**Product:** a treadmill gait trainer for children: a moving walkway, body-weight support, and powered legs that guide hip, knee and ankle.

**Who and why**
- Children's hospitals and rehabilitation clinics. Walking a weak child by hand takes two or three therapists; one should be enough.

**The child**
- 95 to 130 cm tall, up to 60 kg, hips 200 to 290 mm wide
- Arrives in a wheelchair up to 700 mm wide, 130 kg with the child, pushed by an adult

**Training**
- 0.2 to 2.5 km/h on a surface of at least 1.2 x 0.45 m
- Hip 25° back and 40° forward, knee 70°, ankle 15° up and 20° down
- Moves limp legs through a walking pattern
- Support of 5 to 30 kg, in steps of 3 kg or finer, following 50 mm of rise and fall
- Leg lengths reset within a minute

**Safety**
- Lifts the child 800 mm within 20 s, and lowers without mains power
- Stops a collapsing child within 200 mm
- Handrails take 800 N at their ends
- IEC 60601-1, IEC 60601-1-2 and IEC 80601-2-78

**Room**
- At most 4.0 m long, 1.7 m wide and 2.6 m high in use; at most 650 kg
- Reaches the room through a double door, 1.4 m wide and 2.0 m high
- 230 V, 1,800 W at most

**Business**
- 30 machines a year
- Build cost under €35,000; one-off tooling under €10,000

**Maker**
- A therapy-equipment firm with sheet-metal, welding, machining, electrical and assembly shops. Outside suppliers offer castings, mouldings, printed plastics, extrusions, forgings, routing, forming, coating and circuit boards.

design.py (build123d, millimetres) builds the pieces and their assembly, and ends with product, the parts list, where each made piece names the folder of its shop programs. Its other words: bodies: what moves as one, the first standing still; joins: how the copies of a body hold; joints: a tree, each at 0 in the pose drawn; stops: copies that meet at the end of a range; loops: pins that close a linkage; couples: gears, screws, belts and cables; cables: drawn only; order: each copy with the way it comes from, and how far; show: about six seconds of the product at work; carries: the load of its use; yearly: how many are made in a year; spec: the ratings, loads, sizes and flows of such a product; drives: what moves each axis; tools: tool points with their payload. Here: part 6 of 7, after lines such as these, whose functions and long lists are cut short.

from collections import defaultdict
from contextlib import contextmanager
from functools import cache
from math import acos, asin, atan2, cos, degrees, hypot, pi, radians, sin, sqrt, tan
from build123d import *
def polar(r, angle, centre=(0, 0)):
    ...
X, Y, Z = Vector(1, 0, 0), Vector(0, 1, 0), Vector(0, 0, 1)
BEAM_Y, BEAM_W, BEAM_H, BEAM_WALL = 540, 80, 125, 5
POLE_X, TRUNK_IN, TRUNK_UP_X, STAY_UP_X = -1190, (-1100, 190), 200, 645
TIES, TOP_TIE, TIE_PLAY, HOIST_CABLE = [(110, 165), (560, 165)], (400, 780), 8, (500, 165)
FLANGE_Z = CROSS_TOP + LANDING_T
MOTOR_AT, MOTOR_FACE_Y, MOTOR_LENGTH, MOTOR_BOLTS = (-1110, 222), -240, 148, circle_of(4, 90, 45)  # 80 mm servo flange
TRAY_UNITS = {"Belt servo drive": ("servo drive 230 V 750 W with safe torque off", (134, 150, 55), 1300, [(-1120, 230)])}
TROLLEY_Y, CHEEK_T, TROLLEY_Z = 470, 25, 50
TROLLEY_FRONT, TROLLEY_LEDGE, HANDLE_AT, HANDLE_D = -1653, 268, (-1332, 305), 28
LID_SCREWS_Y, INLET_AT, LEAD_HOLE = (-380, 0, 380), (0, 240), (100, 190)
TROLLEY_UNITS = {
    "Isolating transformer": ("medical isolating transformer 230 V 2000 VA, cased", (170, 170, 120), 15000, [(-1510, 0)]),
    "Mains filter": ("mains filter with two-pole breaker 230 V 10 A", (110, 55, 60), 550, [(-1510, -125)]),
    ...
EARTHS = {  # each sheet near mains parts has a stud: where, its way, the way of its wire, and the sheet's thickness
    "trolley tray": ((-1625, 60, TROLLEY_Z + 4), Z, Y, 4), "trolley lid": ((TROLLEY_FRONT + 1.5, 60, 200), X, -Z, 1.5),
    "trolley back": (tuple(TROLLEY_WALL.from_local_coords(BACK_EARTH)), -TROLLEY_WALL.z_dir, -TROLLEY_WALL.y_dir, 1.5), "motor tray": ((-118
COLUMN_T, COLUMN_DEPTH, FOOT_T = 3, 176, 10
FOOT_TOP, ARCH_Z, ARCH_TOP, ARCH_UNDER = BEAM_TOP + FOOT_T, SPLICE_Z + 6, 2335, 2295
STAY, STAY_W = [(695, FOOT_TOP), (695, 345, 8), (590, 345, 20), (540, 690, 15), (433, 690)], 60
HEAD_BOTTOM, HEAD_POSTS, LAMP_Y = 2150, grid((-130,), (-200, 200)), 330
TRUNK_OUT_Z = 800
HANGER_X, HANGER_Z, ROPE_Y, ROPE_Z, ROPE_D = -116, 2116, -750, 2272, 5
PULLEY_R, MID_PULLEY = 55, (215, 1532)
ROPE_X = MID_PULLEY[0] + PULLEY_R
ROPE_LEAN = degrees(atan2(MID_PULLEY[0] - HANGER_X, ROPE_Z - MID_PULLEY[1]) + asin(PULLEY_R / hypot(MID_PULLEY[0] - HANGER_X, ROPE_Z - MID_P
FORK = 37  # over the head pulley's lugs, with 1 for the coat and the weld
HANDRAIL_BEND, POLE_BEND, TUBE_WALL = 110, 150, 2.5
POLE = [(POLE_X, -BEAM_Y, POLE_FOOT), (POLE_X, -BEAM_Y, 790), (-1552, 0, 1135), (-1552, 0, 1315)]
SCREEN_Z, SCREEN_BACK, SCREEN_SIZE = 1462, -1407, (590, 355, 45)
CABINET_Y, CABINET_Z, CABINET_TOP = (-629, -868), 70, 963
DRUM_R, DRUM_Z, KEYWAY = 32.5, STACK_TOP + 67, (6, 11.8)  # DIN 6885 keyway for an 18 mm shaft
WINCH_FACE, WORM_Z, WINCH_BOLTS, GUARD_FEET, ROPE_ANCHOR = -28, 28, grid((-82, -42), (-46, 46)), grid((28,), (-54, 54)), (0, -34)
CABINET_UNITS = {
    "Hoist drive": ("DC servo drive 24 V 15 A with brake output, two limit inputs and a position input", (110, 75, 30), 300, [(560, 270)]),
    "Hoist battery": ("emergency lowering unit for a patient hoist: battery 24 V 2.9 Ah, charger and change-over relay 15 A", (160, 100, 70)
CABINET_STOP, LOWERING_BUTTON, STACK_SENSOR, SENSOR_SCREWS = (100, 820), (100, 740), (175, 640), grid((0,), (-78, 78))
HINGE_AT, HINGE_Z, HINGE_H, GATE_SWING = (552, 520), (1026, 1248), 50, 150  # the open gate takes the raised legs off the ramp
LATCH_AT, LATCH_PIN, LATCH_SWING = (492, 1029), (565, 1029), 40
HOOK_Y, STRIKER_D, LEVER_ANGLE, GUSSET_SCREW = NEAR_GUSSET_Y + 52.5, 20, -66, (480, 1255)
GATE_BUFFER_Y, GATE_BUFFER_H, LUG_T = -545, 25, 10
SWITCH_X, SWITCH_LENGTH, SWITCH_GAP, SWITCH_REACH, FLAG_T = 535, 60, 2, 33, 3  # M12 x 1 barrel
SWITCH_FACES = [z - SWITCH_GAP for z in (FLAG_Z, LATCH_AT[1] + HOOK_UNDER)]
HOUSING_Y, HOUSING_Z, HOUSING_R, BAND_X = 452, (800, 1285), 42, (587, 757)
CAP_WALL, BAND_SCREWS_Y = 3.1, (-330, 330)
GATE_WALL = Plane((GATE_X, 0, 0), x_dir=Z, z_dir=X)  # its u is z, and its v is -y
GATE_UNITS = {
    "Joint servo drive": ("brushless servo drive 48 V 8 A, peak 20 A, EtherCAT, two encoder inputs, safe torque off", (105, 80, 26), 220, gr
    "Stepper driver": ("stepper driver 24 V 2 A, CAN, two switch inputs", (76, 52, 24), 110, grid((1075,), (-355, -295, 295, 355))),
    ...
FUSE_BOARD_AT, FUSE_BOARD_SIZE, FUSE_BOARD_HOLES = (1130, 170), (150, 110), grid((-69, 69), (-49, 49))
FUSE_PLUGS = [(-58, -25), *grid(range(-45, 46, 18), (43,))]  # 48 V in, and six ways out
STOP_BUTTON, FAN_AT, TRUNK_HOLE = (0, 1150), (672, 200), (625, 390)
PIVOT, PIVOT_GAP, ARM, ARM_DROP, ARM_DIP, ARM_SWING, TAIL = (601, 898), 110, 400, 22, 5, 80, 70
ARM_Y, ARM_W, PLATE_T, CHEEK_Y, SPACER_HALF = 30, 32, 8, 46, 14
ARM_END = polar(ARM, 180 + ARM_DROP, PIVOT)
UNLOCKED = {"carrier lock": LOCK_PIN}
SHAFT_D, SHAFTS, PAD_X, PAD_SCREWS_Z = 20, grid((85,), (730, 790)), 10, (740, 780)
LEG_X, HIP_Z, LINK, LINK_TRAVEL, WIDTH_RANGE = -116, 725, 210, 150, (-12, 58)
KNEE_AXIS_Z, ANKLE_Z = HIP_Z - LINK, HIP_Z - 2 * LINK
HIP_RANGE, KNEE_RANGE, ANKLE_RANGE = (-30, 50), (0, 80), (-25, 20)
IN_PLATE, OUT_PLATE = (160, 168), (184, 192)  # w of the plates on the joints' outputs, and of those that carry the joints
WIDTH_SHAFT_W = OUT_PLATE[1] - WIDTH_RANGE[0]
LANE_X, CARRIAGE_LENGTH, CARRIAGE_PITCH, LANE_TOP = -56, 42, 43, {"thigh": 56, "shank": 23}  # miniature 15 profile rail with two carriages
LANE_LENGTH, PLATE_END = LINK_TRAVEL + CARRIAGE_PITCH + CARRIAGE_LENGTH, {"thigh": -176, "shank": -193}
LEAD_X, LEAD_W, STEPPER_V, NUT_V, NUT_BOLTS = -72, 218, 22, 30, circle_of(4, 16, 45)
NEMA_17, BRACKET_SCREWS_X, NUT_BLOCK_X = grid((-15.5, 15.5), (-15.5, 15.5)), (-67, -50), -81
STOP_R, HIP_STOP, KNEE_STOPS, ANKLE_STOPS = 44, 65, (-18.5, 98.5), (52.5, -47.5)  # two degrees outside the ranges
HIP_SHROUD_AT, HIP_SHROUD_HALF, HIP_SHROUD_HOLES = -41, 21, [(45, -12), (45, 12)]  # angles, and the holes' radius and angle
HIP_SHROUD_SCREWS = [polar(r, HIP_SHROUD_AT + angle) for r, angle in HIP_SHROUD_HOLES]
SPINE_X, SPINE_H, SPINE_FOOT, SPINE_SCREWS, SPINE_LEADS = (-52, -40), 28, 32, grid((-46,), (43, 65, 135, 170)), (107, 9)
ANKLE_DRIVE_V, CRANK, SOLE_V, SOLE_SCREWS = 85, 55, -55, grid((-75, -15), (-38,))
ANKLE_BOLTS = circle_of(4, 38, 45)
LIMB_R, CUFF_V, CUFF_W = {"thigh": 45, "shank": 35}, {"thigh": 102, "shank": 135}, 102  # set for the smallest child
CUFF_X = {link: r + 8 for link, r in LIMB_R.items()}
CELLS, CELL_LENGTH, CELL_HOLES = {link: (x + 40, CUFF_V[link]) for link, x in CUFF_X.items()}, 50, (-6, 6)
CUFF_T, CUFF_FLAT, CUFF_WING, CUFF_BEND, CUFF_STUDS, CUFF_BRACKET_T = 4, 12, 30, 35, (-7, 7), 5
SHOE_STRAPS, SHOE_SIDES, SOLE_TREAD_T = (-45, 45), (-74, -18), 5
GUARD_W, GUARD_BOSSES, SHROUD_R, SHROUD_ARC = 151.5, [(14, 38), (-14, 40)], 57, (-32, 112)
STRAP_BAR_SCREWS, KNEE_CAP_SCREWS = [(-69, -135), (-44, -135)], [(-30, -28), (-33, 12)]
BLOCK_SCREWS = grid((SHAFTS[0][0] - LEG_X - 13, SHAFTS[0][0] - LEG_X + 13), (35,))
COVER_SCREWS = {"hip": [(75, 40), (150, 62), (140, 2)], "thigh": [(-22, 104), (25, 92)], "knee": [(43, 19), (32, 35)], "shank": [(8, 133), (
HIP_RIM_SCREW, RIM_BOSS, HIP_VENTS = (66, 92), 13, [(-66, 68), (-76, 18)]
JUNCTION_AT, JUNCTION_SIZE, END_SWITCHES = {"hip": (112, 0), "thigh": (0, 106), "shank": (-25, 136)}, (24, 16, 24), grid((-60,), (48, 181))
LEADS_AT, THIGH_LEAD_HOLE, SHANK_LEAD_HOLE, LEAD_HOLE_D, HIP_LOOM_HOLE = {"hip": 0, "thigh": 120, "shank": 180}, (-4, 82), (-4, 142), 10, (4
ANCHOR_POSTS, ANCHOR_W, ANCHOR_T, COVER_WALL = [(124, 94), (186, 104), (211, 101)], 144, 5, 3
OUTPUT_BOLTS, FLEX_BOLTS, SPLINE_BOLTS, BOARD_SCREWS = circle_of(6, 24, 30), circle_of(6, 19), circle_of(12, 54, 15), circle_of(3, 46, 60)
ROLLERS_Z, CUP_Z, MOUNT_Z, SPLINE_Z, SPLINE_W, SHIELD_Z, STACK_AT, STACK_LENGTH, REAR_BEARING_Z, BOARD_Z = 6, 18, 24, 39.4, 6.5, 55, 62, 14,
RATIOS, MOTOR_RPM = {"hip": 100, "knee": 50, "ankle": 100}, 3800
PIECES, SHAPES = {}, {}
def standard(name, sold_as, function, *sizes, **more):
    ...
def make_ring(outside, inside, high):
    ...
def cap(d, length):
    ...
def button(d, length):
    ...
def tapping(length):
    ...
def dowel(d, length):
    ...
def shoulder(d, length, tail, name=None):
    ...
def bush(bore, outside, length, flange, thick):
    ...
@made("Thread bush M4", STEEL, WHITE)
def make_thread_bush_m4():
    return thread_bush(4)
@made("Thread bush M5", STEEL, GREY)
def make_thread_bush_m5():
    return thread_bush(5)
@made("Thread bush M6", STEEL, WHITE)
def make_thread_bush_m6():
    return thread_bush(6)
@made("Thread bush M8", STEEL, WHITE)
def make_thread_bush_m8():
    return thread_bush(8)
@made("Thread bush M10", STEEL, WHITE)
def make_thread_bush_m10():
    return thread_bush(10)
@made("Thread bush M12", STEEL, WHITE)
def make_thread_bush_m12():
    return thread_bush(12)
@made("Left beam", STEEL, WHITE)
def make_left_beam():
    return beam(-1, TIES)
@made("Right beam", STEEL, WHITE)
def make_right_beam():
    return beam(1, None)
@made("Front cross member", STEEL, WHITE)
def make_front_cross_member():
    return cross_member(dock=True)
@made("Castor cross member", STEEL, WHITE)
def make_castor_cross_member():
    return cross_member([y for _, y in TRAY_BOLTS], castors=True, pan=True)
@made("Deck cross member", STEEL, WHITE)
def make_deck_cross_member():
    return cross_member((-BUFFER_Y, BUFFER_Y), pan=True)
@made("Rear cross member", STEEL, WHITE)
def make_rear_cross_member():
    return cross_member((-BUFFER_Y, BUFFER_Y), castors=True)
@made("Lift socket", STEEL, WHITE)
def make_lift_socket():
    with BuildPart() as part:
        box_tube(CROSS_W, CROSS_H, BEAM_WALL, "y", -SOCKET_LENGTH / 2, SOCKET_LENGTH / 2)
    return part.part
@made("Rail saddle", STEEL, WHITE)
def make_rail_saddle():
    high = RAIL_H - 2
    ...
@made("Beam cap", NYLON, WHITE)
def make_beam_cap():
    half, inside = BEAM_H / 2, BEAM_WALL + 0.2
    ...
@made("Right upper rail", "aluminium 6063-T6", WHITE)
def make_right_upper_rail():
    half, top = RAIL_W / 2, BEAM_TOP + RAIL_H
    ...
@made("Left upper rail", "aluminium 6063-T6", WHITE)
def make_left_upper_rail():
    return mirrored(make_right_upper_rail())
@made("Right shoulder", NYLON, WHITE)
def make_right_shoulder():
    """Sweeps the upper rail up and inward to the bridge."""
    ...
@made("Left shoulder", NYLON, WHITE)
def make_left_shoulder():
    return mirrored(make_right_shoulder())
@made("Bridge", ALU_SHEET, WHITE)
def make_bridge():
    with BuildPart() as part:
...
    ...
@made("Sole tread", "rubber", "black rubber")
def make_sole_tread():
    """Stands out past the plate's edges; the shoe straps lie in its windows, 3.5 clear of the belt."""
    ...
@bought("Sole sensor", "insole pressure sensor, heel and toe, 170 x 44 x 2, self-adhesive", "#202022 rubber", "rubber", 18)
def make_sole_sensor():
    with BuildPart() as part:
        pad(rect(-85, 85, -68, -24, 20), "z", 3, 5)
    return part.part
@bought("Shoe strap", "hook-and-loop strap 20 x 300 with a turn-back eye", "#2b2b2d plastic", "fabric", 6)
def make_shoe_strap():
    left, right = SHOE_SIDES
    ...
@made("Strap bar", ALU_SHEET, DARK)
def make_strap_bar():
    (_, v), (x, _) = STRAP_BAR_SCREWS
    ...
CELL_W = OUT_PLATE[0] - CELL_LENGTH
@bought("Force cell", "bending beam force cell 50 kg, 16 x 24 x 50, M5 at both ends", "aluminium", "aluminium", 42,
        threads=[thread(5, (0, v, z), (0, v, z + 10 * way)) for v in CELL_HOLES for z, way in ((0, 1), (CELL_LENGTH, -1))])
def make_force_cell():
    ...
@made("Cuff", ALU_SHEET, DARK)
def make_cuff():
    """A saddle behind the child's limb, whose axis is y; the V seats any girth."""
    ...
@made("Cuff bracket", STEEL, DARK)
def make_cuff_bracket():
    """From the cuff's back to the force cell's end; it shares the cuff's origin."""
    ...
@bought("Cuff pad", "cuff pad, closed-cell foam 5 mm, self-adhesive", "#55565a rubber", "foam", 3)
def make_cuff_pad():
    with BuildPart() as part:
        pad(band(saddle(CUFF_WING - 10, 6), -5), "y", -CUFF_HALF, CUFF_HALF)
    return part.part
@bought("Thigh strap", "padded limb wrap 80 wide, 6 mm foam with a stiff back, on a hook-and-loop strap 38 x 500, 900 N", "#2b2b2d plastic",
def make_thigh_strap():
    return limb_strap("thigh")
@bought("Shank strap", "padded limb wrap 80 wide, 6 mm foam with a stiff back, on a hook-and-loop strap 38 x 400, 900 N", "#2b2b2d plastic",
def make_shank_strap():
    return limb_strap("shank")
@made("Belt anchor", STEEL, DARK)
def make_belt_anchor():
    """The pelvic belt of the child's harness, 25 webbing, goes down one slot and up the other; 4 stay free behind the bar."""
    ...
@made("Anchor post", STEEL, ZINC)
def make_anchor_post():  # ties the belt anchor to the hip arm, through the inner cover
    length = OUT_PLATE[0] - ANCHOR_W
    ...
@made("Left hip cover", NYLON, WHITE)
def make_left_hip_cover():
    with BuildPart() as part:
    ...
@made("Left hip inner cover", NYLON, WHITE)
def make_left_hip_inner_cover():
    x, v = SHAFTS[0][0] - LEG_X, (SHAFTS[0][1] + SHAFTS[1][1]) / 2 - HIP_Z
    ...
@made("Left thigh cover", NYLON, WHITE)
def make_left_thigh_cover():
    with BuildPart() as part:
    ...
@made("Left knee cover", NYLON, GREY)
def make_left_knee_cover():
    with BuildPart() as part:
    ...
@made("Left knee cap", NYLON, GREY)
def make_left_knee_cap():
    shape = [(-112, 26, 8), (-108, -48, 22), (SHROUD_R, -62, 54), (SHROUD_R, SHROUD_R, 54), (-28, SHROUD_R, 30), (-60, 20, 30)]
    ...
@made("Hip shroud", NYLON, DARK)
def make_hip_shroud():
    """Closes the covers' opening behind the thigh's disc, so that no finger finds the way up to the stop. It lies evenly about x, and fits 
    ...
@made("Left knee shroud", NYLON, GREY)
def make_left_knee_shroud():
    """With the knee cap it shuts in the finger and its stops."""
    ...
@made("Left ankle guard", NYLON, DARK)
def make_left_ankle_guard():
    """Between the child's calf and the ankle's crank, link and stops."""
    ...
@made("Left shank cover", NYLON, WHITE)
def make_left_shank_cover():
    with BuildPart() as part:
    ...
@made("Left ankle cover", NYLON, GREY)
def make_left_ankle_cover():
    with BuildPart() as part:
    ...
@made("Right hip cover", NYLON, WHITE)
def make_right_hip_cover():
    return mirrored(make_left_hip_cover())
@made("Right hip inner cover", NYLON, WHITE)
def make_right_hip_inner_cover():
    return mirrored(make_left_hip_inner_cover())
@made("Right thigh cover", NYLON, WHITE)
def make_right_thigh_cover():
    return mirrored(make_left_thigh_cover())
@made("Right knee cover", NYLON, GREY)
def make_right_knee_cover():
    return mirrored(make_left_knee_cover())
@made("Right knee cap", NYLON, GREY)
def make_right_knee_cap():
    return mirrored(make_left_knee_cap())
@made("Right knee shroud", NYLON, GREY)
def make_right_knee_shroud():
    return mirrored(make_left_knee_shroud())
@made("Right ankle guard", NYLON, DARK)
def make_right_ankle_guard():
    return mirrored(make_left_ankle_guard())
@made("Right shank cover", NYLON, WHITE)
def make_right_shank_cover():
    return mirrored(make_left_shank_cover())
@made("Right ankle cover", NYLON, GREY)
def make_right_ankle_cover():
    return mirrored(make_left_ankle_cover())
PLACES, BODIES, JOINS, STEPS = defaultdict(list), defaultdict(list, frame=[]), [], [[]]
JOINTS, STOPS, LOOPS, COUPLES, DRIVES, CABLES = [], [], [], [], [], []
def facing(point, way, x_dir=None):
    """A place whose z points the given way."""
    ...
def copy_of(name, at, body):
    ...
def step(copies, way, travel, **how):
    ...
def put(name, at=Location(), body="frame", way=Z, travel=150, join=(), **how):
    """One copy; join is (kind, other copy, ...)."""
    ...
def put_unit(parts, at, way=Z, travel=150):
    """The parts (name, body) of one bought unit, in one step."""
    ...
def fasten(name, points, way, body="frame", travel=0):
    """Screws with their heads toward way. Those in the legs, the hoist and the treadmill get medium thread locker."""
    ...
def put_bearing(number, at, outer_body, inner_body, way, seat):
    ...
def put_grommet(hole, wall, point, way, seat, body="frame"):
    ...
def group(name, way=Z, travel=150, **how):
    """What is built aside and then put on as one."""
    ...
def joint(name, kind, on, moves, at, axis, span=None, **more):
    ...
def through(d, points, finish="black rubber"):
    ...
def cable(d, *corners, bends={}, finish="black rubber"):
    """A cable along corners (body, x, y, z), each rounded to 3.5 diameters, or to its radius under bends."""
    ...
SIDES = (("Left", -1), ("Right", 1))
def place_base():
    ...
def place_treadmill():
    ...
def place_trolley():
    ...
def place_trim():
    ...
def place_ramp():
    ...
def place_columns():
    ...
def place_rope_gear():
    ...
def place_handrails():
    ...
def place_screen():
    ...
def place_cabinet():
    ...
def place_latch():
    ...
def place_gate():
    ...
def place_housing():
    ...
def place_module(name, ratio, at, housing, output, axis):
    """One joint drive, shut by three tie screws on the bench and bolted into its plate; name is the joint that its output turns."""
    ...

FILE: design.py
def place_leg(side, s):
    low, out = side.lower(), s * Y
    hip, foot, crank, rod = (f"{low} {part}" for part in ("hip", "foot", "ankle crank", "ankle link"))
    uppers, lowers = ({link: f"{low} {half} {link}" for link in LANE_TOP} for half in ("upper", "lower"))
    spot = lambda z, x, v, w: Vector(LEG_X + x, s * w, z + v)
    spots = lambda z, points, w: [spot(z, x, v, w) for x, v in points]
    outward = lambda z, x=0, v=0, w=0: facing(spot(z, x, v, w), out, X)  # for round pieces and handed covers
    seat = lambda name, z: facing(spot(z, 0, 0, IN_PLATE[1]), out, Vector(polar(1, LEADS_AT[name])).rotate(Axis.X, 90))  # for a joint module
    flat = lambda z, w, x=0, v=0: facing(spot(z, x, v, w), -Y, X)  # for plates that both legs share
    upright = lambda z, v: facing(spot(z, LEAD_X, v, LEAD_W), s * Z, X)
    inner, outer = sum(IN_PLATE) / 2, sum(OUT_PLATE) / 2
    tops = {"thigh": HIP_Z, "shank": KNEE_AXIS_Z}
    carriages, limits, plates = {}, {}, {}

    def swing_stops(z, angles, body):
        points = [polar(STOP_R, angle) for angle in angles]
        for x, v in points:
            put("Stop sleeve", outward(z, x, v, OUT_PLATE[0] - STOP_SLEEVE), body, -out, 20)
        fasten(cap(8, 25), spots(z, points, OUT_PLATE[0] - STOP_SLEEVE), -out, body)

    def upper_half(link):
        z, body, where = tops[link], uppers[link], lane_holes(link)
        with group(body, -out, 40):
            plate = put(f"Upper {link} plate", flat(z, inner), body)
            middle = LANE_TOP[link] - LANE_LENGTH / 2
            rail = copy_of("Link rail", facing(spot(z, LANE_X, middle, IN_PLATE[1]), out, -s * X), body)
            carriages[link] = [copy_of("Link carriage", outward(z, LANE_X, v, IN_PLATE[1]), lowers[link]) for v in where["middles"]]
            step([rail, *carriages[link]], out, 30)
            fasten(cap(3, 12), spots(z, where["rail"], IN_PLATE[0]), -out, body)
            limits[link] = put(dowel(4, 20), outward(z, *where["stop"], IN_PLATE[0] + 2), body, out, 25, ("press", plate))
        fasten(cap(4, 14), spots(z, OUTPUT_BOLTS, IN_PLATE[0]), -out, body)

    def junction(name, z, body):
        put("Junction", outward(z, *JUNCTION_AT[name], OUT_PLATE[1]), body, out, 30)
        fasten(cap(4, 16), spots(z, [JUNCTION_AT[name]], OUT_PLATE[0]), -out, body)

    def bracket(link):
        z = tops[link] - LINK
        junction(link, z, lowers[link])
        put_grommet(LEAD_HOLE_D, PLATE_T, spot(z, *{"thigh": THIGH_LEAD_HOLE, "shank": SHANK_LEAD_HOLE}[link], OUT_PLATE[1]), out, plates[link], lowers[link])
        for x, v in END_SWITCHES:
            put("End switch", outward(z, x, v, OUT_PLATE[1]), lowers[link], out, 20)
        fasten(cap(3, 10), spots(z, END_SWITCHES, OUT_PLATE[1] + 3.5), out, lowers[link])
        put("Stepper bracket", upright(z, STEPPER_V + 1.5), lowers[link], -Z, 20)
        fasten(button(4, 12), [spot(z, x, STEPPER_V, outer) for x in BRACKET_SCREWS_X], -Z, lowers[link])

    def length_drive(link):
        z, name = tops[link] - LINK, f"{low} {link} length"
        motor, screw, nut = put_unit([("Stepper", lowers[link]), ("Lead screw", f"{name} screw"), ("Lead nut", uppers[link])], Pos(spot(z, LEAD_X, STEPPER_V, LEAD_W)), out, 80)
        fasten(cap(3, 6), [spot(z, LEAD_X + u, STEPPER_V + 3, LEAD_W + v) for u, v in NEMA_17], Z, lowers[link])
        block = put("Nut block", upright(z, NUT_BLOCK_V + 6), uppers[link], path=[[0, 0, 163], [0, s * 90, 0]])
        fasten(cap(3, 16), [spot(z, LEAD_X + u, NUT_BLOCK_V + 12, LEAD_W + v) for u, v in NUT_BOLTS], Z, uppers[link])
        fasten(cap(5, 20), [spot(z, NUT_BLOCK_X, NUT_BLOCK_V + 6, IN_PLATE[0])], -out, uppers[link])
        pin = put(dowel(3, 20), facing(spot(z, LANE_X - 7, LONG_STOP_V, outer), -X), lowers[link], -X, 15, ("press", plates[link]))
        joint(name, "slide", uppers[link], lowers[link], spot(tops[link], LANE_X, LANE_TOP[link] - CARRIAGE_LENGTH / 2, IN_PLATE[1] + 7), -Z, (0, LINK_TRAVEL), after={**UNLOCKED, "pelvis": 30})
        joint(f"{name} screw", "hinge", lowers[link], f"{name} screw", spot(z, LEAD_X, STEPPER_V, LEAD_W), Z)
        COUPLES.append({"follows": f"{name} screw", "drive": name, "ratio": 180, "between": [screw, nut], "unit": True})
        STOPS.extend([{"joint": name, "at": 0, "between": [carriages[link][0], limits[link]]}, {"joint": name, "at": LINK_TRAVEL, "between": [block, pin]}])
        # The lead screw locks itself, so the length stays set without current
        DRIVES.append({"joint": name, "by": [motor, screw], "rated": 160, "peak": 200, "speed": 5})

    def cuff(link):
        z, body, (x, v) = tops[link] - LINK, lowers[link], CELLS[link]
        at, studs = outward(z, CUFF_X[link], v, CUFF_W), spots(z, [(CUFF_X[link], v + k) for k in CUFF_STUDS], CUFF_W)
        with group(f"{low} {link} cuff", -out, 40):
            shell = put("Cuff", at, body)
            for point in studs:
                put(standard("Cuff stud", "STUD M5x16", make_ring, 5, 0, 16), facing(point, X), body, -X, 20, ("press", shell))
            put("Cuff pad", at, body, -X, 30, ("glue", shell))
            put("Cuff bracket", at, body, X, 20)
            for point in studs:
                put(nut(5), facing(point + X * (CUFF_T + CUFF_BRACKET_T), X, Y), body, X, 10)
        fasten(cap(5, 14), spots(z, [(x, v + k) for k in CELL_HOLES], CELL_W - CUFF_BRACKET_T), -out, body)
        put(f"{link.capitalize()} strap", outward(z, 0, v, CUFF_W), body, join=("tie", shell), in_place="threaded")

    def cover(part, z, body, length=19):
        put(f"{side} {part} cover", outward(z), body, out, 130)
        fasten(tapping(length), spots(z, COVER_SCREWS[part], OUT_PLATE[0] - (length - 19) * 2 / 3), -out, body, 60 * (part == "hip"))

    block_x, block_v = SHAFTS[0][0] - LEG_X, (SHAFTS[0][1] + SHAFTS[1][1]) / 2 - HIP_Z
    with group(f"{low} leg", path=[[0, s * 104, 0], [-420, 0, 0], [0, -s * 200, 0], [0, 0, 2200]]):
        arm = put("Hip arm", flat(HIP_Z, outer), hip)
        swing_stops(HIP_Z, [HIP_STOP], hip)
        put("Hip shroud", facing(spot(HIP_Z, 0, 0, 0), out, Vector(polar(1, HIP_SHROUD_AT)).rotate(Axis.X, 90)), hip, -out, 30)
        fasten(tapping(19), spots(HIP_Z, HIP_SHROUD_SCREWS, OUT_PLATE[1]), out, hip)
        for x, v in ANCHOR_POSTS:
            put("Anchor post", outward(HIP_Z, x, v, ANCHOR_W), hip, -out, 30)
        fasten(cap(6, 20), spots(HIP_Z, ANCHOR_POSTS, OUT_PLATE[1]), out, hip)
        junction("hip", HIP_Z, hip)
        with group(f"{low} width block", -out, 40):
            block = put("Width block", flat(HIP_Z, (WIDTH_BLOCK_W + OUT_PLATE[0]) / 2, block_x, block_v), hip)
            for _, z in SHAFTS:
                for w, way in ((WIDTH_BLOCK_W, -out), (OUT_PLATE[0] - 25, out)):
                    put("Width bush", outward(z, block_x, 0, w), hip, way, 30, ("press", block))
        fasten(cap(8, 20), spots(HIP_Z, BLOCK_SCREWS, OUT_PLATE[1]), out, hip)
        DRIVES.append({"joint": hip, **place_module(hip, RATIOS["hip"], seat("hip", HIP_Z), hip, uppers["thigh"], Y)})
        upper_half("thigh")
        with group(lowers["thigh"], out, 130):
            plates["thigh"] = put("Lower thigh plate", flat(KNEE_AXIS_Z, outer), lowers["thigh"])
            swing_stops(KNEE_AXIS_Z, KNEE_STOPS, lowers["thigh"])
            bracket("thigh")
            put("Thigh spine", flat(KNEE_AXIS_Z, OUT_PLATE[1] + SPINE_H / 2), lowers["thigh"], out, 40)
            fasten(cap(4, 16), spots(KNEE_AXIS_Z, SPINE_SCREWS, OUT_PLATE[0]), -out, lowers["thigh"])
            DRIVES.append({"joint": f"{low} knee", **place_module(f"{low} knee", RATIOS["knee"], seat("thigh", KNEE_AXIS_Z), lowers["thigh"], uppers["shank"], -Y)})
        screws = lane_holes("thigh")["carriage"]
        fasten(cap(3, 12), spots(KNEE_AXIS_Z, [p for p in screws if p not in under_spine(screws)], OUT_PLATE[1]), out, lowers["thigh"])
        fasten(cap(3, 40), spots(KNEE_AXIS_Z, under_spine(screws), OUT_PLATE[1] + SPINE_H), out, lowers["thigh"])
        upper_half("shank")
        with group(lowers["shank"], out, 130):
            plates["shank"] = put("Lower shank plate", flat(ANKLE_Z, outer), lowers["shank"])
            swing_stops(ANKLE_Z + ANKLE_DRIVE_V, ANKLE_STOPS, lowers["shank"])
            bracket("shank")
            DRIVES.append({"joint": f"{low} ankle", **place_module(crank, RATIOS["ankle"], seat("shank", ANKLE_Z + ANKLE_DRIVE_V), lowers["shank"], crank, Y)})
            boss = put("Ankle boss", outward(ANKLE_Z, w=IN_PLATE[1]), lowers["shank"], out, 40)
            fasten(cap(4, 14), spots(ANKLE_Z, ANKLE_BOLTS, IN_PLATE[1] + 30), out, lowers["shank"])
            put_bearing("6901", outward(ANKLE_Z, w=IN_PLATE[1] + 1), lowers["shank"], foot, -out, boss)
            put("Ankle spacer", outward(ANKLE_Z, w=IN_PLATE[1] + 7), foot, out, 40)
            put_bearing("6901", outward(ANKLE_Z, w=IN_PLATE[1] + 24), lowers["shank"], foot, out, boss)
        fasten(cap(3, 12), spots(ANKLE_Z, lane_holes("shank")["carriage"], OUT_PLATE[1]), out, lowers["shank"])
        length_drive("shank")
        length_drive("thigh")
        put("Ankle crank", flat(ANKLE_Z, inner, 0, ANKLE_DRIVE_V), crank, -out, 30)
        fasten(cap(4, 14), spots(ANKLE_Z + ANKLE_DRIVE_V, OUTPUT_BOLTS, IN_PLATE[0]), -out, crank)
        put(standard("Ankle shim", "shim ring 12 x 15.5 x 1", make_ring, 15.5, 12.1, 1, material="steel", finish="steel", grams=0.6), outward(ANKLE_Z, w=IN_PLATE[1]), foot, -out, 20)
        put("Foot plate", flat(ANKLE_Z, IN_PLATE[1] - 5), foot, -out, 30)
        fasten(shoulder(12, 30, 10), [spot(ANKLE_Z, 0, 0, IN_PLATE[1] + 30)], out, foot)
        with group(rod, X, 50):
            bar = put("Ankle link", flat(ANKLE_Z, IN_PLATE[1] + 5.2, CRANK), rod)
            for v in (0, ANKLE_DRIVE_V):
                put(bush(8, 10, 9, 15, 1), facing(spot(ANKLE_Z, CRANK, v, IN_PLATE[1] + 1.2), -out), rod, -out, 15, ("press", bar))
        for v, body in ((0, foot), (ANKLE_DRIVE_V, crank)):
            fasten(shoulder(8, 10, 8), [spot(ANKLE_Z, CRANK, v, IN_PLATE[1] + 10)], out, body)
        for link, (x, v) in CELLS.items():
            put("Force cell", outward(tops[link] - LINK, x, v, CELL_W), lowers[link], -out, 40)
            fasten(cap(5, 16), spots(tops[link] - LINK, [(x, v + k) for k in CELL_HOLES], OUT_PLATE[1]), out, lowers[link])
        for part, z, link in (("thigh", KNEE_AXIS_Z, "thigh"), ("shank", ANKLE_Z, "shank"), ("ankle", ANKLE_Z, "shank")):
            cover(part, z, lowers[link])
        put(f"{side} knee shroud", outward(KNEE_AXIS_Z), lowers["thigh"], -out, 40)
        cover("knee", KNEE_AXIS_Z, lowers["thigh"], 25)
        put(f"{side} knee cap", outward(KNEE_AXIS_Z), uppers["shank"], -out, 20)
        fasten(button(4, 16), spots(KNEE_AXIS_Z, KNEE_CAP_SCREWS, 149), -out, uppers["shank"])
        put("Strap bar", flat(KNEE_AXIS_Z, IN_PLATE[0] - 2), uppers["shank"], -out, 20)
        fasten(button(4, 12), spots(KNEE_AXIS_Z, STRAP_BAR_SCREWS, IN_PLATE[0] - 4), -out, uppers["shank"])
        at = facing(spot(ANKLE_Z, -45, SOLE_V, IN_PLATE[1] - 10), Z, s * X)
        sole = put("Sole", at, foot, -out, 30)
        fasten(button(5, 12), spots(ANKLE_Z, SOLE_SCREWS, IN_PLATE[1] - 13), -out, foot)
        put("Sole sensor", at, foot, Z, 20, ("glue", sole))
        put("Sole tread", at, foot, -Z, 20, ("glue", sole))
        put(f"{side} ankle guard", outward(ANKLE_Z), lowers["shank"], -out, 40)
        fasten(cap(4, 12), spots(ANKLE_Z, GUARD_BOSSES, OUT_PLATE[0] - 4), -out, lowers["shank"], 45)
        for x in SHOE_STRAPS:
            put("Shoe strap", at * Pos(x, 0, 0), foot, join=("tie", sole), in_place="threaded")
        for link in LANE_TOP:
            cuff(link)
        put(f"{side} hip inner cover", outward(HIP_Z), hip, -out, 70)
        put("Belt anchor", flat(HIP_Z, ANCHOR_W - ANCHOR_T / 2), hip, -out, 40)
        fasten(button(6, 16), spots(HIP_Z, ANCHOR_POSTS, ANCHOR_W - ANCHOR_T), -out, hip)
    for _, z in SHAFTS:
        washer = put("Shaft end washer", outward(z, block_x, 0, WIDTH_SHAFT_W), "pelvis", out, 20)
        fasten(button(8, 16), [spot(z, block_x, 0, WIDTH_SHAFT_W + 3)], out, "pelvis")
    knob = put("Width knob", facing(spot(SHAFTS[0][1], block_x, -SHAFT_D / 2, (WIDTH_BLOCK_W + OUT_PLATE[0]) / 2), -Z), hip, -Z, 30)
    cover("hip", HIP_Z, hip, 25)
    fasten(tapping(19), spots(HIP_Z, [HIP_RIM_SCREW], OUT_PLATE[0] - 4), -out, hip, 60)
    width = f"{low} width"  # set by hand; the knob's brass tip clamps the lower shaft
    joint(width, "slide", "pelvis", hip, spot(SHAFTS[0][1], block_x, 0, 150), -out, WIDTH_RANGE, holds_by=[knob, "Width shaft-1"])
    STOPS.extend([{"joint": width, "at": WIDTH_RANGE[0], "between": [arm, washer]}, {"joint": width, "at": WIDTH_RANGE[1], "between": [block, f"Pelvis plate-{(s + 3) // 2}"]}])
    joint(hip, "hinge", hip, uppers["thigh"], spot(HIP_Z, 0, 0, IN_PLATE[1] + 11), Y, HIP_RANGE, after={**UNLOCKED, "pelvis": 10})
    joint(f"{low} knee", "hinge", lowers["thigh"], uppers["shank"], spot(KNEE_AXIS_Z, 0, 0, IN_PLATE[1] + 11), -Y, KNEE_RANGE, after={**UNLOCKED, "pelvis": 10})
    joint(f"{low} ankle", "hinge", lowers["shank"], foot, spot(ANKLE_Z, 0, 0, outer), Y, ANKLE_RANGE, after={**UNLOCKED, "pelvis": 10})
    joint(crank, "hinge", lowers["shank"], crank, spot(ANKLE_Z, 0, ANKLE_DRIVE_V, IN_PLATE[1] + 11), Y, ANKLE_RANGE)
    joint(rod, "hinge", crank, rod, spot(ANKLE_Z, CRANK, ANKLE_DRIVE_V, IN_PLATE[1] + 5), -Y, ANKLE_RANGE)
    LOOPS.append({"between": [rod, foot], "at": list(spot(ANKLE_Z, CRANK, 0, IN_PLATE[1] + 5)), "axis": list(Y)})


# ======== Cables


def terminal(name, k=0, side=0):
    """A point on a unit's row of terminals, and the way that a cable leaves it."""
    for units, plane in ((TROLLEY_UNITS, Plane.XY.offset(TROLLEY_Z + 4)), (TRAY_UNITS, Plane.XY.offset(FLANGE_Z)), (CABINET_UNITS, UNIT_WALL), (GATE_UNITS, GATE_WALL)):
        if name in units:
            _, (long, wide, high), _, spots = units[name]
            return plane.from_local_coords((spots[k][0] + long / 2 - 10, spots[k][1] + side * wide, high + 9)), plane.z_dir
    return GATE_WALL.from_local_coords((FUSE_BOARD_AT[0] + FUSE_PLUGS[k][0], FUSE_BOARD_AT[1] + FUSE_PLUGS[k][1], 9.6)), X


def leaving(end, rise, body="frame"):
    return [(body, *end[0]), (body, *(end[0] + end[1] * rise))]


def patch(d, a, b, level, body="frame"):
    """From one unit to another, over the top of those between."""
    cable(d, *leaving(a, level - a[0].dot(a[1]), body), *leaving(b, level - b[0].dot(b[1]), body)[::-1])


def on(body, *points):
    return [(body, *p) for p in points]


def lay_rope():
    head = Vector(HANGER_X, -PULLEY_R, ROPE_Z - PULLEY_R)
    mid, top = Vector(MID_PULLEY[0], ROPE_Y, MID_PULLEY[1]), TOP_PULLEY.origin

    def wrap(centre, start, way, angle):
        turns = [radians(angle * k / 3) for k in range(4)]
        return [("frame", centre + (start * cos(t) + way * sin(t)) * PULLEY_R, way * cos(t) - start * sin(t)) for t in turns]

    drum = Vector(ROPE_X, ROPE_Y, DRUM_Z)
    rope = [("hanger", Vector(HANGER_X, 0, HANGER_Z + 2), Z), ("frame", Vector(HANGER_X, 0, HEAD_BOTTOM), Z), *wrap(head, Y, Z, 90), *wrap(top, -ROPE_DOWN, -Y, 90), *wrap(mid, ROPE_DOWN.cross(Y), ROPE_DOWN, ROPE_LEAN),
            ("frame", Vector(ROPE_X, ROPE_Y, CABINET_TOP), -Z), ("counterweight", drum, -Z), ("counterweight", drum + Vector(DRUM_R, 0, -DRUM_R), X)]
    through(ROPE_D, rope, "steel")

def lay_base_cables():
    inlet = (Vector(TROLLEY_FRONT + 26, *INLET_AT), X)
    cable(8, *leaving(inlet, 50), *leaving(terminal("Mains filter", 0, -0.25), 110)[::-1])
    lugs = {name: ((facing(point, way, along) * Pos(15, 0, 2.2)).position, along) for name, (point, way, along, _) in EARTHS.items()}
    star = leaving(lugs["trolley tray"], 14)
    for run_to in (leaving((inlet[0] + Y * 14, X), 16), leaving(lugs["trolley lid"], 60), [*leaving(lugs["trolley back"], 24), *on("frame", (-1392, 30, 162), (-1392, 30, 240), (-1620, 30, 240))],
                   [*leaving(lugs["motor tray"], 20), *on("frame", *((x, LEAD_HOLE[0] + 9, LEAD_HOLE[1] + 12) for x in (-1235, -1405))), *on("frame", (-1440, 100, 300), (-1625, 92, 300))]):
        cable(3, *run_to, ("frame", -1625, 92, 100), *star[::-1], finish="#9fc131 plastic")
    for a, b, level in ((("Mains filter", 0, 0.25), ("Isolating transformer", 0, -0.3), 222), (("Isolating transformer", 0, -0.15), ("Contactor", 2, 0.3), 248),
                        (("Contactor", 2, -0.3), ("Contactor", 0, -0.35), 272), (("Isolating transformer", 0, 0.1), ("Supply 24 V", 0, -0.3), 262), (("Contactor", 0, 0.35), ("Supply 48 V", 0, -0.3), 185),
                        (("Supply 24 V", 0, 0.1), ("Supply fuse block", 0, -0.3), 145), (("Supply fuse block", 0, -0.1), ("Contactor", 1, 0.35), 235),
                        (("Supply fuse block", 0, 0.3), ("Computer", 0, -0.3), 292)):
        patch(7, terminal(*a), terminal(*b), level)
    patch(4, terminal("Contactor", 1, 0.21), terminal("Contactor", 0, 0.21), 168)
    patch(4, terminal("Contactor", 0, -0.21), terminal("Contactor", 2), 281)

    def to_bay(end, lane, reach):
        """Out of the trolley and into the motor bay, each cable in a lane of its own."""
        y, z = LEAD_HOLE[0] + lane[0], LEAD_HOLE[1] + lane[1]
        return [("frame", *end[0]), ("frame", end[0].X, end[0].Y, z), ("frame", -1400, y, z), ("frame", reach, y, z)]

    cable(7, *to_bay(terminal("Contactor", 0, -0.07), (0, 13), -1290), *on("frame", (-1225, 100, 203), (-1150, 135, 262), (-1063, 200, 262)), ("frame", *terminal("Belt servo drive", 0, -0.2)[0]))
    cable(4, *to_bay(terminal("Computer", 0, -0.2), (-6, -1), -1290), *on("frame", (-1225, 94, 189), (-1150, 150, 250), (-1063, 245, 250)), ("frame", *terminal("Belt servo drive", 0, 0.1)[0]))
    plug = (MOTOR_AT[0], MOTOR_FACE_Y + MOTOR_LENGTH + 7, MOTOR_AT[1] + 52)
    cable(9, *leaving(terminal("Belt servo drive", 0, -0.35), 95), *on("frame", (*plug[:2], 310), plug))
    x, z = TRUNK_IN
    trunks = ((8, ("Supply 48 V", 0), (12, 4), (-6, 4), ("Shunt regulator", 0, 0.3)), (8, ("Contactor", 1), (9, -9), (6, 4), ("Fuse block 24 V", 0)),
              (6, ("Computer", 0), (0, 0), (0, -6), ("Motion controller", 0, -0.3)), (4, ("Contactor", 0), (-8, 13), (7, -5), ("Safety relay", 0, -0.15)),
              (4, ("Supply fuse block", 0), (-14, -2), (-7, -5), ("Fuse block 24 V", 1)))
    beam = lambda a, b: on("frame", (x + a, BEAM_Y + b, z + b), (TRUNK_UP_X + a, BEAM_Y + b, z - 20 + b), (TRUNK_UP_X + a, BEAM_Y + b, 330))
    for k, (d, source, lane, (a, b), target) in enumerate(trunks):
        bay = on("frame", (-1225, 340 + 10 * k, z + b), (x + a, 350 + 10 * k, z + b))
        cable(d, *to_bay(terminal(*source, 0.1), lane, -1225), *bay, *beam(a, b), *up_to_gate(a, b, terminal(*target), (738, 748, 758, 768, 788)[k]))
    torque_off = terminal("Belt servo drive", 0, 0.35)
    cable(4, *leaving(torque_off, 25), *on("frame", (x, 330, 240), (x, 370, z + 9)), *beam(0, 9), *up_to_gate(0, 9, terminal("Safety relay", 1, 0.15), 794))
    left = lambda a, b, k: on("frame", (-1225, -340 - 12 * k, z + b), (x + a, -340 - 12 * k, z + b), (x + a, -BEAM_Y + b, z + b))
    rise = [(POLE_X, -BEAM_Y, 175), *POLE[1:-1], (POLE[-1][0], 0, SCREEN_Z - 10)]
    head = [(POLE[-1][0], -20, SCREEN_Z), (POLE[-1][0], -60, SCREEN_Z), (SCREEN_BACK - 50, -80, SCREEN_Z), (SCREEN_BACK, -80, SCREEN_Z)]
    cable(6, *to_bay(terminal("Computer", 0, 0.3), (-12, 5), -1225), *left(-6, 4, 0), *on("frame", *rise, *head[1:]), bends={8: POLE_BEND, 9: POLE_BEND})
    hoist = on("frame", (HOIST_CABLE[0], -BEAM_Y, HOIST_CABLE[1]), (HOIST_CABLE[0], -720, HOIST_CABLE[1]))
    cable(8, *to_bay(terminal("Contactor", 1, -0.21), (-9, -8), -1225), *left(6, 4, 1), *hoist, *leaving(terminal("Hoist drive", 0, -0.2), 50)[::-1])
    cable(4, *to_bay(terminal("Computer", 0, 0.2), (5, 6), -1225), *left(7, -5, 3), *[(body, u, v, w - 7) for body, u, v, w in hoist], *leaving(terminal("Hoist drive"), 60)[::-1])
    cable(6, *to_bay(terminal("Computer", 0, -0.1), (0, -14), -1225), *left(0, -6, 2), *on("frame", (STAY_UP_X, -BEAM_Y + 8, z), (STAY_UP_X, -BEAM_Y, STAY[1][1] + 40)))
    winch = (ROPE_X - 65, ROPE_Y - WINCH_FACE + 34, DRUM_Z + WORM_Z + 31)
    wall = CABINET_BACK_Y - 13
    patch(7, terminal("Hoist drive", 0, 0.2), terminal("Hoist battery", 0, 0.1), 730)
    cable(7, *leaving(terminal("Hoist battery", 0, 0.3), 18), *on("frame", (420, -725, 290), (420, wall, 310), (420, wall, 620), (330, wall, 620), (330, wall, 420)),
          *on("counterweight", (245, wall, 420), (245, wall, winch[2] + 40), (*winch[:2], winch[2] + 40), winch))
    (u, v), (p, q), (m, n) = LOWERING_BUTTON, CABINET_STOP, STACK_SENSOR
    cable(4, *on("frame", (u, CABINET_Y[0] - 36, v), (u, -684, v), (u, -684, 290), (300, -728, 290), (370, -728, 170)), ("frame", *terminal("Hoist battery", 0, -0.3)[0]))
    cable(3, *on("frame", (m, wall, n - 70), (m, wall, 300), (480, wall - 8, 280), (560, -700, 300), (605, -700, 297)), ("frame", *terminal("Hoist drive", 0, 0.36)[0]))

    def up_leg(s, a, b):
        """Inside one leg of the arch, from the top down through the splice into the column."""
        at = lambda y, height: (upper_front(height) + COLUMN_DEPTH / 2 + a, s * y + b, height)
        return on("frame", at(395, ARCH_TOP - 20), at(BEAM_Y - 2, ARCH_Z), (lower_front(1000) + 90 + a, s * BEAM_Y + b, 1000))

    down = lambda a, b: on("frame", (lower_rear(TRUNK_OUT_Z) - 70 + a, BEAM_Y + b, TRUNK_OUT_Z + 25 + a))
    pin = on("frame", (HANGER_X - FORK / 2 - 14, -PULLEY_R, ROPE_Z - PULLEY_R), (HANGER_X - 50, -PULLEY_R, ROPE_Z - PULLEY_R), (-164, 98, 2250), (-164, 98, ARCH_TOP - 20))
    cable(4, *pin, *up_leg(1, -8, -6), *down(5, -9), *up_to_gate(6, -9, terminal("Force amplifier"), 768)[1:])
    lamp = ARCH_PLANE.from_local_coords((LAMP_Y, up_face(HEAD_BOTTOM + 45, 5), 35))
    cable(3, *leaving((lamp, FACE_WAY), 25), *on("frame", (-156, 102, 2250), (-156, 102, ARCH_TOP - 20)), *up_leg(1, 0, 6), *down(-10, -10), *up_to_gate(-10, -10, terminal("Safety relay", 0, -0.3), 774)[1:])
    (upper, lower), lane = (z - SWITCH_LENGTH for z in SWITCH_FACES), (LATCH_AT[0] + 20, GATE_BUFFER_Y - 5)
    cable(4, *on("frame", (SWITCH_X, HOOK_Y, upper), (SWITCH_X, HOOK_Y - 2, upper - 25), (*lane, upper - 50), (*lane, lower - 35), (SWITCH_X - 2, HOOK_Y - 2, lower - 35), (SWITCH_X - 2, HOOK_Y - 2, lower)))
    switch = on("frame", (SWITCH_X + 2, HOOK_Y + 2, lower), (SWITCH_X + 2, HOOK_Y + 2, lower - 70), (500, -545, TRUNK_OUT_Z - 12), (lower_rear(TRUNK_OUT_Z) - 60, -BEAM_Y, TRUNK_OUT_Z + 14))
    cable(4, *switch, *up_leg(-1, 8, 0)[::-1], *up_leg(1, 8, 0), *down(13, 0), *up_to_gate(0, 13, terminal("Safety relay", 1), 780)[1:])
    side, level = HOIST_CABLE[0] - 7, HOIST_CABLE[1] + 4
    stop = on("frame", (p, CABINET_BACK_Y - 42, q), (p, -694, q), (p - 10, -694, 120), (side, -725, 120), (side, -700, level), (side, -BEAM_Y - 16, level), (TRUNK_UP_X, -BEAM_Y - 4, level), (TRUNK_UP_X, -BEAM_Y, 330))
    cable(4, *stop, *up_leg(-1, -8, 6)[::-1], *up_leg(1, -8, 6), *down(-3, 13), *up_to_gate(10, 10, terminal("Safety relay"), 784)[1:])
    cable(4, *on("frame", (p, CABINET_BACK_Y - 42, q + 8), (p, -702, q + 8), (p - 10, -702, 112), (side + 14, -733, 112), (side + 14, -700, level), (side + 14, -BEAM_Y - 16, level),
                 (STAY_UP_X, -BEAM_Y - 6, level), (STAY_UP_X, -BEAM_Y - 6, STAY[1][1] + 40)))


def up_to_gate(a, b, end, level):
    """Out of the right column, down the axis of the gate's hinge, and up through the lower band."""
    (x, y), (u, v) = TRUNK_HOLE, HINGE_AT
    out = lower_rear(TRUNK_OUT_Z)
    return [("frame", out - 90 + a, BEAM_Y + b, TRUNK_OUT_Z + 20 + a), ("frame", out + 40, BEAM_Y + b, TRUNK_OUT_Z - 10 + a), ("frame", u + a, v + b, 778 + a),
            ("frame", u + a, v + b, 708 + a), ("gate", x + a, y + b, 708 + a), ("gate", x + a, y + b, 850), ("gate", level, y + b, 920), ("gate", level, end[0].Y, end[0].Z), ("gate", *end[0])]


def lay_gate_cables():
    patch(8, terminal("Shunt regulator", 0, -0.3), terminal("Fuse board", 0), 660, "gate")
    for k in range(6):
        patch(5, terminal("Fuse board", 1 + k), terminal("Joint servo drive", k, -0.3), (790 if k < 3 else 610) + 6 * k, "gate")
        patch(5, terminal("Joint servo drive", k, 0.3), terminal("Loom terminal", k // 3, 0.3 * (k % 3 - 1)), 606 + 6 * (k % 3), "gate")
        patch(4, terminal("Joint servo drive", k - 1, 0.1) if k else terminal("Motion controller", 0, -0.1), terminal("Joint servo drive", k, -0.1), 695 if k in (0, 3) else 598, "gate")
    for k in range(4):
        patch(4, terminal("Fuse block 24 V", 0, 0.08 + 0.08 * k), terminal("Stepper driver", k, -0.3), (718 if k < 2 else 640) + 5 * k, "gate")
        patch(4, terminal("Stepper driver", k, 0.3), terminal("Loom terminal", k // 2, 0.15 - 0.3 * (k % 2)), 626 + 5 * (k % 2), "gate")
    bus = [("Force amplifier", 0), ("Stepper driver", 0), ("Stepper driver", 1), ("Motion controller", 0), ("Stepper driver", 2), ("Stepper driver", 3)]
    for k, (a, b) in enumerate(zip(bus, bus[1:])):
        patch(3, terminal(*a, 0.15), terminal(*b, 0.05), (618, 618, 618, 690, 618)[k], "gate")
    patch(3, terminal("Safety relay", 0, 0.4), terminal("Safety relay", 1, -0.3), 676, "gate")
    patch(3, terminal("Safety relay", 1, 0.4), terminal("Joint servo drive", 0, 0.2), 684, "gate")
    for k in range(2):
        patch(3, terminal("Force amplifier", 0, -0.15 - 0.15 * k), terminal("Loom terminal", k, 0.38), 702 + 4 * k, "gate")
    for k, unit in enumerate((("Motion controller", 0), ("Safety relay", 0), ("Safety relay", 1), ("Force amplifier", 0))):
        patch(4, terminal("Fuse block 24 V", 1, -0.1 - 0.08 * k), terminal(*unit, 0.27), 724 + 3 * k, "gate")
    cable(3, *leaving(terminal("Fuse block 24 V", 1, 0.35), 127, "gate"), *on("gate", (FAN_AT[0] + 39, FAN_AT[1] + 20, 880), (FAN_AT[0] + 39, FAN_AT[1] + 20, HOUSING_Z[0] + 27)))
    stop = on_cap(*STOP_BUTTON).from_local_coords((0, 0, -CAP_WALL - 42))
    cable(4, *leaving((stop, -CAP_SLOPE), 50, "gate"), *leaving(terminal("Safety relay", 0, 0.15), 100, "gate")[::-1])


def lay_leg_cables(side, s):
    low, face = side.lower(), OUT_PLATE[1]
    bodies = {"hip": f"{low} hip", "thigh": f"{low} lower thigh", "shank": f"{low} lower shank", "foot": f"{low} foot"}
    heights = {"hip": HIP_Z, "thigh": KNEE_AXIS_Z, "shank": ANKLE_Z, "foot": ANKLE_Z}
    at = lambda name, *points: [(bodies[name], LEG_X + x, s * w, heights[name] + v) for x, v, w in points]
    plug = lambda name, x, v, w: (JUNCTION_AT[name][0] + x, JUNCTION_AT[name][1] + v, face + w)
    over = lambda p: (p[0], s * 9, p[1] + PIVOT_GAP + 24)
    start, (v, w) = terminal("Loom terminal", (1 - s) // 2, 0)[0], HIP_LOOM_HOLE
    cable(12, *on("gate", start, (640, start.Y, start.Z + 10), (612, s * 66, 1150), (604, s * 9, 1150), over(PIVOT)), ("upper arm", *over(polar(80, 180 + ARM_DROP, PIVOT))),
          ("upper arm", *over(polar(ARM - 60, 180 + ARM_DROP, PIVOT))), *on("pelvis", (ARM_END[0] - 45, s * 9, 880), (ARM_END[0] - 30, s * 150, 865)),
          *at("hip", (320, v, w), (225, v, w), (150, 26, w), plug("hip", 12, 2, 16)))
    for name, centre in (("hip", 0), ("thigh", 0), ("shank", ANKLE_DRIVE_V)):
        ray = lambda r, w: (*polar(r, LEADS_AT[name], (0, centre)), w)
        motor, board = IN_PLATE[1] + STACK_AT + STACK_LENGTH + 2.5, IN_PLATE[1] + BOARD_Z + 3.6
        far = {"hip": (80, 92), "thigh": (72, 84), "shank": (41, 46)}[name]
        cable(4, *at(name, ray(23.2, motor), ray(far[0], motor), *[(-43, 112, 232)] * (name == "shank"), plug(name, -5, -3, 36), plug(name, -5, -3, 24)))
        cable(3, *at(name, ray(22, board), ray(far[1], board), *[(-46, 112, 244)] * (name == "shank"), plug(name, 3, 3, 46), plug(name, 3, 3, 24)))
    # Behind hip and knee, outboard of the child, the loom hangs in a loop that pays out for the link's whole length and the joint's swing
    near, far = face + 13, face + 75
    cable(10, *at("hip", plug("hip", 4, -8, 13), (116, -55, near), (116, -115, far)), *at("thigh", (110, 26, far), (110, 26, near), (86, 128, near), (40, 126, near + 1), plug("thigh", 12, 3, 15)),
          bends={3: 30, 4: 30})
    cable(8, *at("thigh", plug("thigh", 6, -8, 14), (6, 69, near + 1), (78, 69, near + 1), (78, 15, far - 10)),
          *at("shank", (78, 96, far - 10), (78, 96, near + 1), (78, 156, near + 1), (10, 148, near + 1), plug("shank", 12, 4, 14)), bends={1: 24, 4: 25, 5: 25})
    over_spine = face + SPINE_H + 5
    cable(3, *at("thigh", plug("thigh", -12, 4, 18), (-33, 120, face + 18), (-36, 84, over_spine), (-44, 56, over_spine), (-41.3, 0, over_spine), (LEAD_X + 21, 0, over_spine)))
    cable(3, *at("shank", plug("shank", -12, 4, 18), (-57, 136, face + 18), (-42, 75, face + 12), (-41.3, 0, face + 16), (LEAD_X + 21, 0, face + 16)))
    for (u, height), way in zip(END_SWITCHES, (1, -1)):
        start = (u, height + 8 * way, face + 2), (u, height + 20 * way, face + 2)
        eye = [(x, SPINE_LEADS[0] - 1.5 * way, face + SPINE_H / 2 - 3) for x in (SPINE_X[0] - 8, SPINE_X[1] + 6)]
        cable(2, *at("thigh", *start, *eye, (-22, 112, face + 10 - 2 * way), plug("thigh", -12, 4, 8 - 2 * way)))
        cable(2, *at("shank", *start, (-63, 136, face + 5 - way), plug("shank", -12, 4, 6 - 2 * way)))
    (x, v), (hx, hv) = CELLS["thigh"], THIGH_LEAD_HOLE
    cable(2, *at("thigh", (x - 8, v, 176), (20, v - 18, 176), (hx, hv - 1, 176), (hx, hv, face + 7), plug("thigh", -4, -8, 7)))
    (x, v), (hx, hv) = CELLS["shank"], SHANK_LEAD_HOLE
    cable(2, *at("shank", (x - 8, v + 3, 176), (hx + 1, hv + 2, 174), (hx + 1, hv + 1, face + 6), plug("shank", 12, 6, 6)))
    cable(2, *at("foot", (40, SOLE_V + 4, 112), (52, SOLE_V + 6, 112), (62, -30, 146), (14, 0, GUARD_W - 1.5)), *at("shank", (30, 45, GUARD_W - 1.5), (12, hv - 3, GUARD_W - 1.5), (hx, hv - 2, 170), (hx, hv - 2, face + 6), plug("shank", 12, 1, 6)))


def lay_cables():
    lay_rope()
    lay_base_cables()
    lay_gate_cables()
    for side, s in SIDES:
        lay_leg_cables(side, s)


def place_all():
    place_base()
    place_treadmill()
    place_trolley()
    place_columns()
    place_trim()
    place_rope_gear()
    place_handrails()
    place_screen()
    place_gate()
    place_latch()
    for side, s in SIDES:
        place_leg(side, s)
    place_housing()
    place_cabinet()
    place_ramp()
    lay_cables()

def copies(name):
    return [at * SHAPES[name]() for at in PLACES[name]]


def gait(left, right, **more):
    """One moment of the walk: hip, knee and ankle of each leg."""
    return {**{f"{side} {name}": angle for side, leg in (("left", left), ("right", right)) for name, angle in zip(("hip", "knee", "ankle"), leg)}, **more}


STRIKE, STANCE, PUSH, SWING = (22, 5, 0), (4, 8, 4), (-12, 22, 8), (20, 60, 8)
LENGTHS = {f"{side} {link} length": 80 for side in ("left", "right") for link in LANE_TOP}
place_all()

if __name__ == "__main__":
    assembly = Compound(children=[
        *copies("Left beam"),  # Left beam
        *copies("Front cross member"),  # Front cross member
        *copies("Castor cross member"),  # Castor cross member
        *copies("Deck cross member"),  # Deck cross member
        *copies("Rear cross member"),  # Rear cross member
        *copies("Right beam"),  # Right beam
        *copies("Lift socket"),  # Lift socket
        *copies("Rail saddle"),  # Rail saddle
        *copies("Thread bush M6"),  # Thread bush M6
        *copies("Thread bush M12"),  # Thread bush M12
        *copies("Thread bush M10"),  # Thread bush M10
        *copies("Thread bush M8"),  # Thread bush M8
        *copies("Pole base"),  # Pole base
        *copies("Pole socket"),  # Pole socket
        *copies("Beam cap"),  # Beam cap
        *copies("Base castor fork"),  # Base castor fork
        *copies("Base castor wheel"),  # Base castor wheel
        *copies("Button screw M6x10"),  # Button screw M6x10
        *copies("Grommet 25x5"),  # Grommet 25x5
        *copies("Cap screw M10x12"),  # Cap screw M10x12
        *copies("Landing rail"),  # Landing rail
        *copies("Thread bush M5"),  # Thread bush M5
        *copies("Deck buffer"),  # Deck buffer
        *copies("Motor tray"),  # Motor tray
        *copies("Hood post"),  # Hood post
        *copies("Thread bush M4"),  # Thread bush M4
        *copies("Earth stud"),  # Earth stud
        *copies("Earth lug"),  # Earth lug
        *copies("Nut M4"),  # Nut M4
        *copies("Grommet 30x3"),  # Grommet 30x3
        *copies("Grommet 40x3"),  # Grommet 40x3
        *copies("Belt servo drive"),  # Belt servo drive
        *copies("Cap screw M4x6"),  # Cap screw M4x6
        *copies("Motor bracket"),  # Motor bracket
        *copies("Belt motor case"),  # Belt motor case
        *copies("Belt motor shaft"),  # Belt motor shaft
        *copies("Cap screw M6x14"),  # Cap screw M6x14
        *copies("Flywheel"),  # Flywheel
        *copies("Set screw M6x8"),  # Set screw M6x8
        *copies("Cap screw M6x12"),  # Cap screw M6x12
        *copies("Cap screw M8x12"),  # Cap screw M8x12
        *copies("Deck"),  # Deck
        *copies("Roller tube"),  # Roller tube
        *copies("Roller plug"),  # Roller plug
        *copies("Roller pulley"),  # Roller pulley
        *copies("Bearing 6204 outer ring"),  # Bearing 6204 outer ring
        *copies("Bearing 6204 inner ring"),  # Bearing 6204 inner ring
        *copies("Roller axle"),  # Roller axle
        *copies("Axle spacer"),  # Axle spacer
        *copies("Running belt"),  # Running belt
        *copies("Axle block"),  # Axle block
        *copies("Drive belt"),  # Drive belt
        *copies("Countersunk screw M8x35"),  # Countersunk screw M8x35
        *copies("Cap screw M6x20"),  # Cap screw M6x20
        *copies("Cap screw M8x45"),  # Cap screw M8x45
        *copies("Trolley tray"),  # Trolley tray
        *copies("Trolley castor"),  # Trolley castor
        *copies("Nut M8"),  # Nut M8
        *copies("Left trolley cheek"),  # Left trolley cheek
        *copies("Tapping screw 4.2x19"),  # Tapping screw 4.2x19
        *copies("Trolley handle"),  # Trolley handle
        *copies("Right trolley cheek"),  # Right trolley cheek
        *copies("Isolating transformer"),  # Isolating transformer
        *copies("Mains filter"),  # Mains filter
        *copies("Contactor"),  # Contactor
        *copies("Supply fuse block"),  # Supply fuse block
        *copies("Supply 48 V"),  # Supply 48 V
        *copies("Supply 24 V"),  # Supply 24 V
        *copies("Computer"),  # Computer
        *copies("Trolley back"),  # Trolley back
        *copies("Grommet 40x1.5"),  # Grommet 40x1.5
        *copies("Trolley lid"),  # Trolley lid
        *copies("Mains inlet"),  # Mains inlet
        *copies("Button screw M4x8"),  # Button screw M4x8
        *copies("Tapping screw 4.2x9.5"),  # Tapping screw 4.2x9.5
        *copies("Tie spacer"),  # Tie spacer
        *copies("Cap screw M8x110"),  # Cap screw M8x110
        *copies("Column foot"),  # Column foot
        *copies("Column front"),  # Column front
        *copies("Column rear"),  # Column rear
        *copies("Column side"),  # Column side
        *copies("Stay back"),  # Stay back
        *copies("Stay side"),  # Stay side
        *copies("Handrail plate"),  # Handrail plate
        *copies("Tie boss"),  # Tie boss
        *copies("Latch gusset"),  # Latch gusset
        *copies("Gate rest"),  # Gate rest
        *copies("Gate stop"),  # Gate stop
        *copies("Lever stop"),  # Lever stop
        *copies("Switch lug"),  # Switch lug
        *copies("Latch boss"),  # Latch boss
        *copies("Grommet 36x3"),  # Grommet 36x3
        *copies("Splice collar"),  # Splice collar
        *copies("Cap screw M12x25"),  # Cap screw M12x25
        *copies("Hinge gusset"),  # Hinge gusset
        *copies("Hinge rib"),  # Hinge rib
        *copies("Gate buffer"),  # Gate buffer
        *copies("Socket box"),  # Socket box
        *copies("Inner skin"),  # Inner skin
        *copies("Splice plate"),  # Splice plate
        *copies("Outer skin"),  # Outer skin
        *copies("Mid doubler"),  # Mid doubler
        *copies("Top doubler"),  # Top doubler
        *copies("Arch face"),  # Arch face
        *copies("Splice tongue"),  # Splice tongue
        *copies("Head pulley lug"),  # Head pulley lug
        *copies("Head post"),  # Head post
        *copies("Button screw M8x12"),  # Button screw M8x12
        *copies("Button screw M5x8"),  # Button screw M5x8
        *copies("Motor hood"),  # Motor hood
        *copies("Screw sleeve 2.5"),  # Screw sleeve 2.5
        *copies("Button screw M6x12"),  # Button screw M6x12
        *copies("Roller end cap"),  # Roller end cap
        *copies("Button screw M5x12"),  # Button screw M5x12
        *copies("Left upper rail"),  # Left upper rail
        *copies("Right upper rail"),  # Right upper rail
        *copies("Toe guard"),  # Toe guard
        *copies("Left shoulder"),  # Left shoulder
        *copies("Screw sleeve 3"),  # Screw sleeve 3
        *copies("Right shoulder"),  # Right shoulder
        *copies("Bridge"),  # Bridge
        *copies("Belly pan"),  # Belly pan
        *copies("Rope pulley"),  # Rope pulley
        *copies("Bearing 6201 outer ring"),  # Bearing 6201 outer ring
        *copies("Bearing 6201 inner ring"),  # Bearing 6201 inner ring
        *copies("Pulley spacer"),  # Pulley spacer
        *copies("Load pin"),  # Load pin
        *copies("Lock nut M10"),  # Lock nut M10
        *copies("Head cover"),  # Head cover
        *copies("Grommet 16x1.5"),  # Grommet 16x1.5
        *copies("Signal lamp"),  # Signal lamp
        *copies("Post flange"),  # Post flange
        *copies("Mid post"),  # Mid post
        *copies("Cap screw M8x25"),  # Cap screw M8x25
        *copies("Rope guard"),  # Rope guard
        *copies("Mid cheek"),  # Mid cheek
        *copies("Pulley shim"),  # Pulley shim
        *copies("Pulley bolt"),  # Pulley bolt
        *copies("Top post"),  # Top post
        *copies("Top cheek"),  # Top cheek
        *copies("Cap screw M10x25"),  # Cap screw M10x25
        *copies("Hanger spine"),  # Hanger spine
        *copies("Rope socket"),  # Rope socket
        *copies("Hanger bow"),  # Hanger bow
        *copies("Strap"),  # Strap
        *copies("Strap loop"),  # Strap loop
        *copies("Handrail hub"),  # Handrail hub
        *copies("Left handrail"),  # Left handrail
        *copies("Dowel 8x40"),  # Dowel 8x40
        *copies("Handrail plug"),  # Handrail plug
        *copies("Handrail axle"),  # Handrail axle
        *copies("Index pin"),  # Index pin
        *copies("Button screw M8x16"),  # Button screw M8x16
        *copies("Outer holder cover"),  # Outer holder cover
        *copies("Magnet"),  # Magnet
        *copies("Inner holder cover"),  # Inner holder cover
        *copies("Right handrail"),  # Right handrail
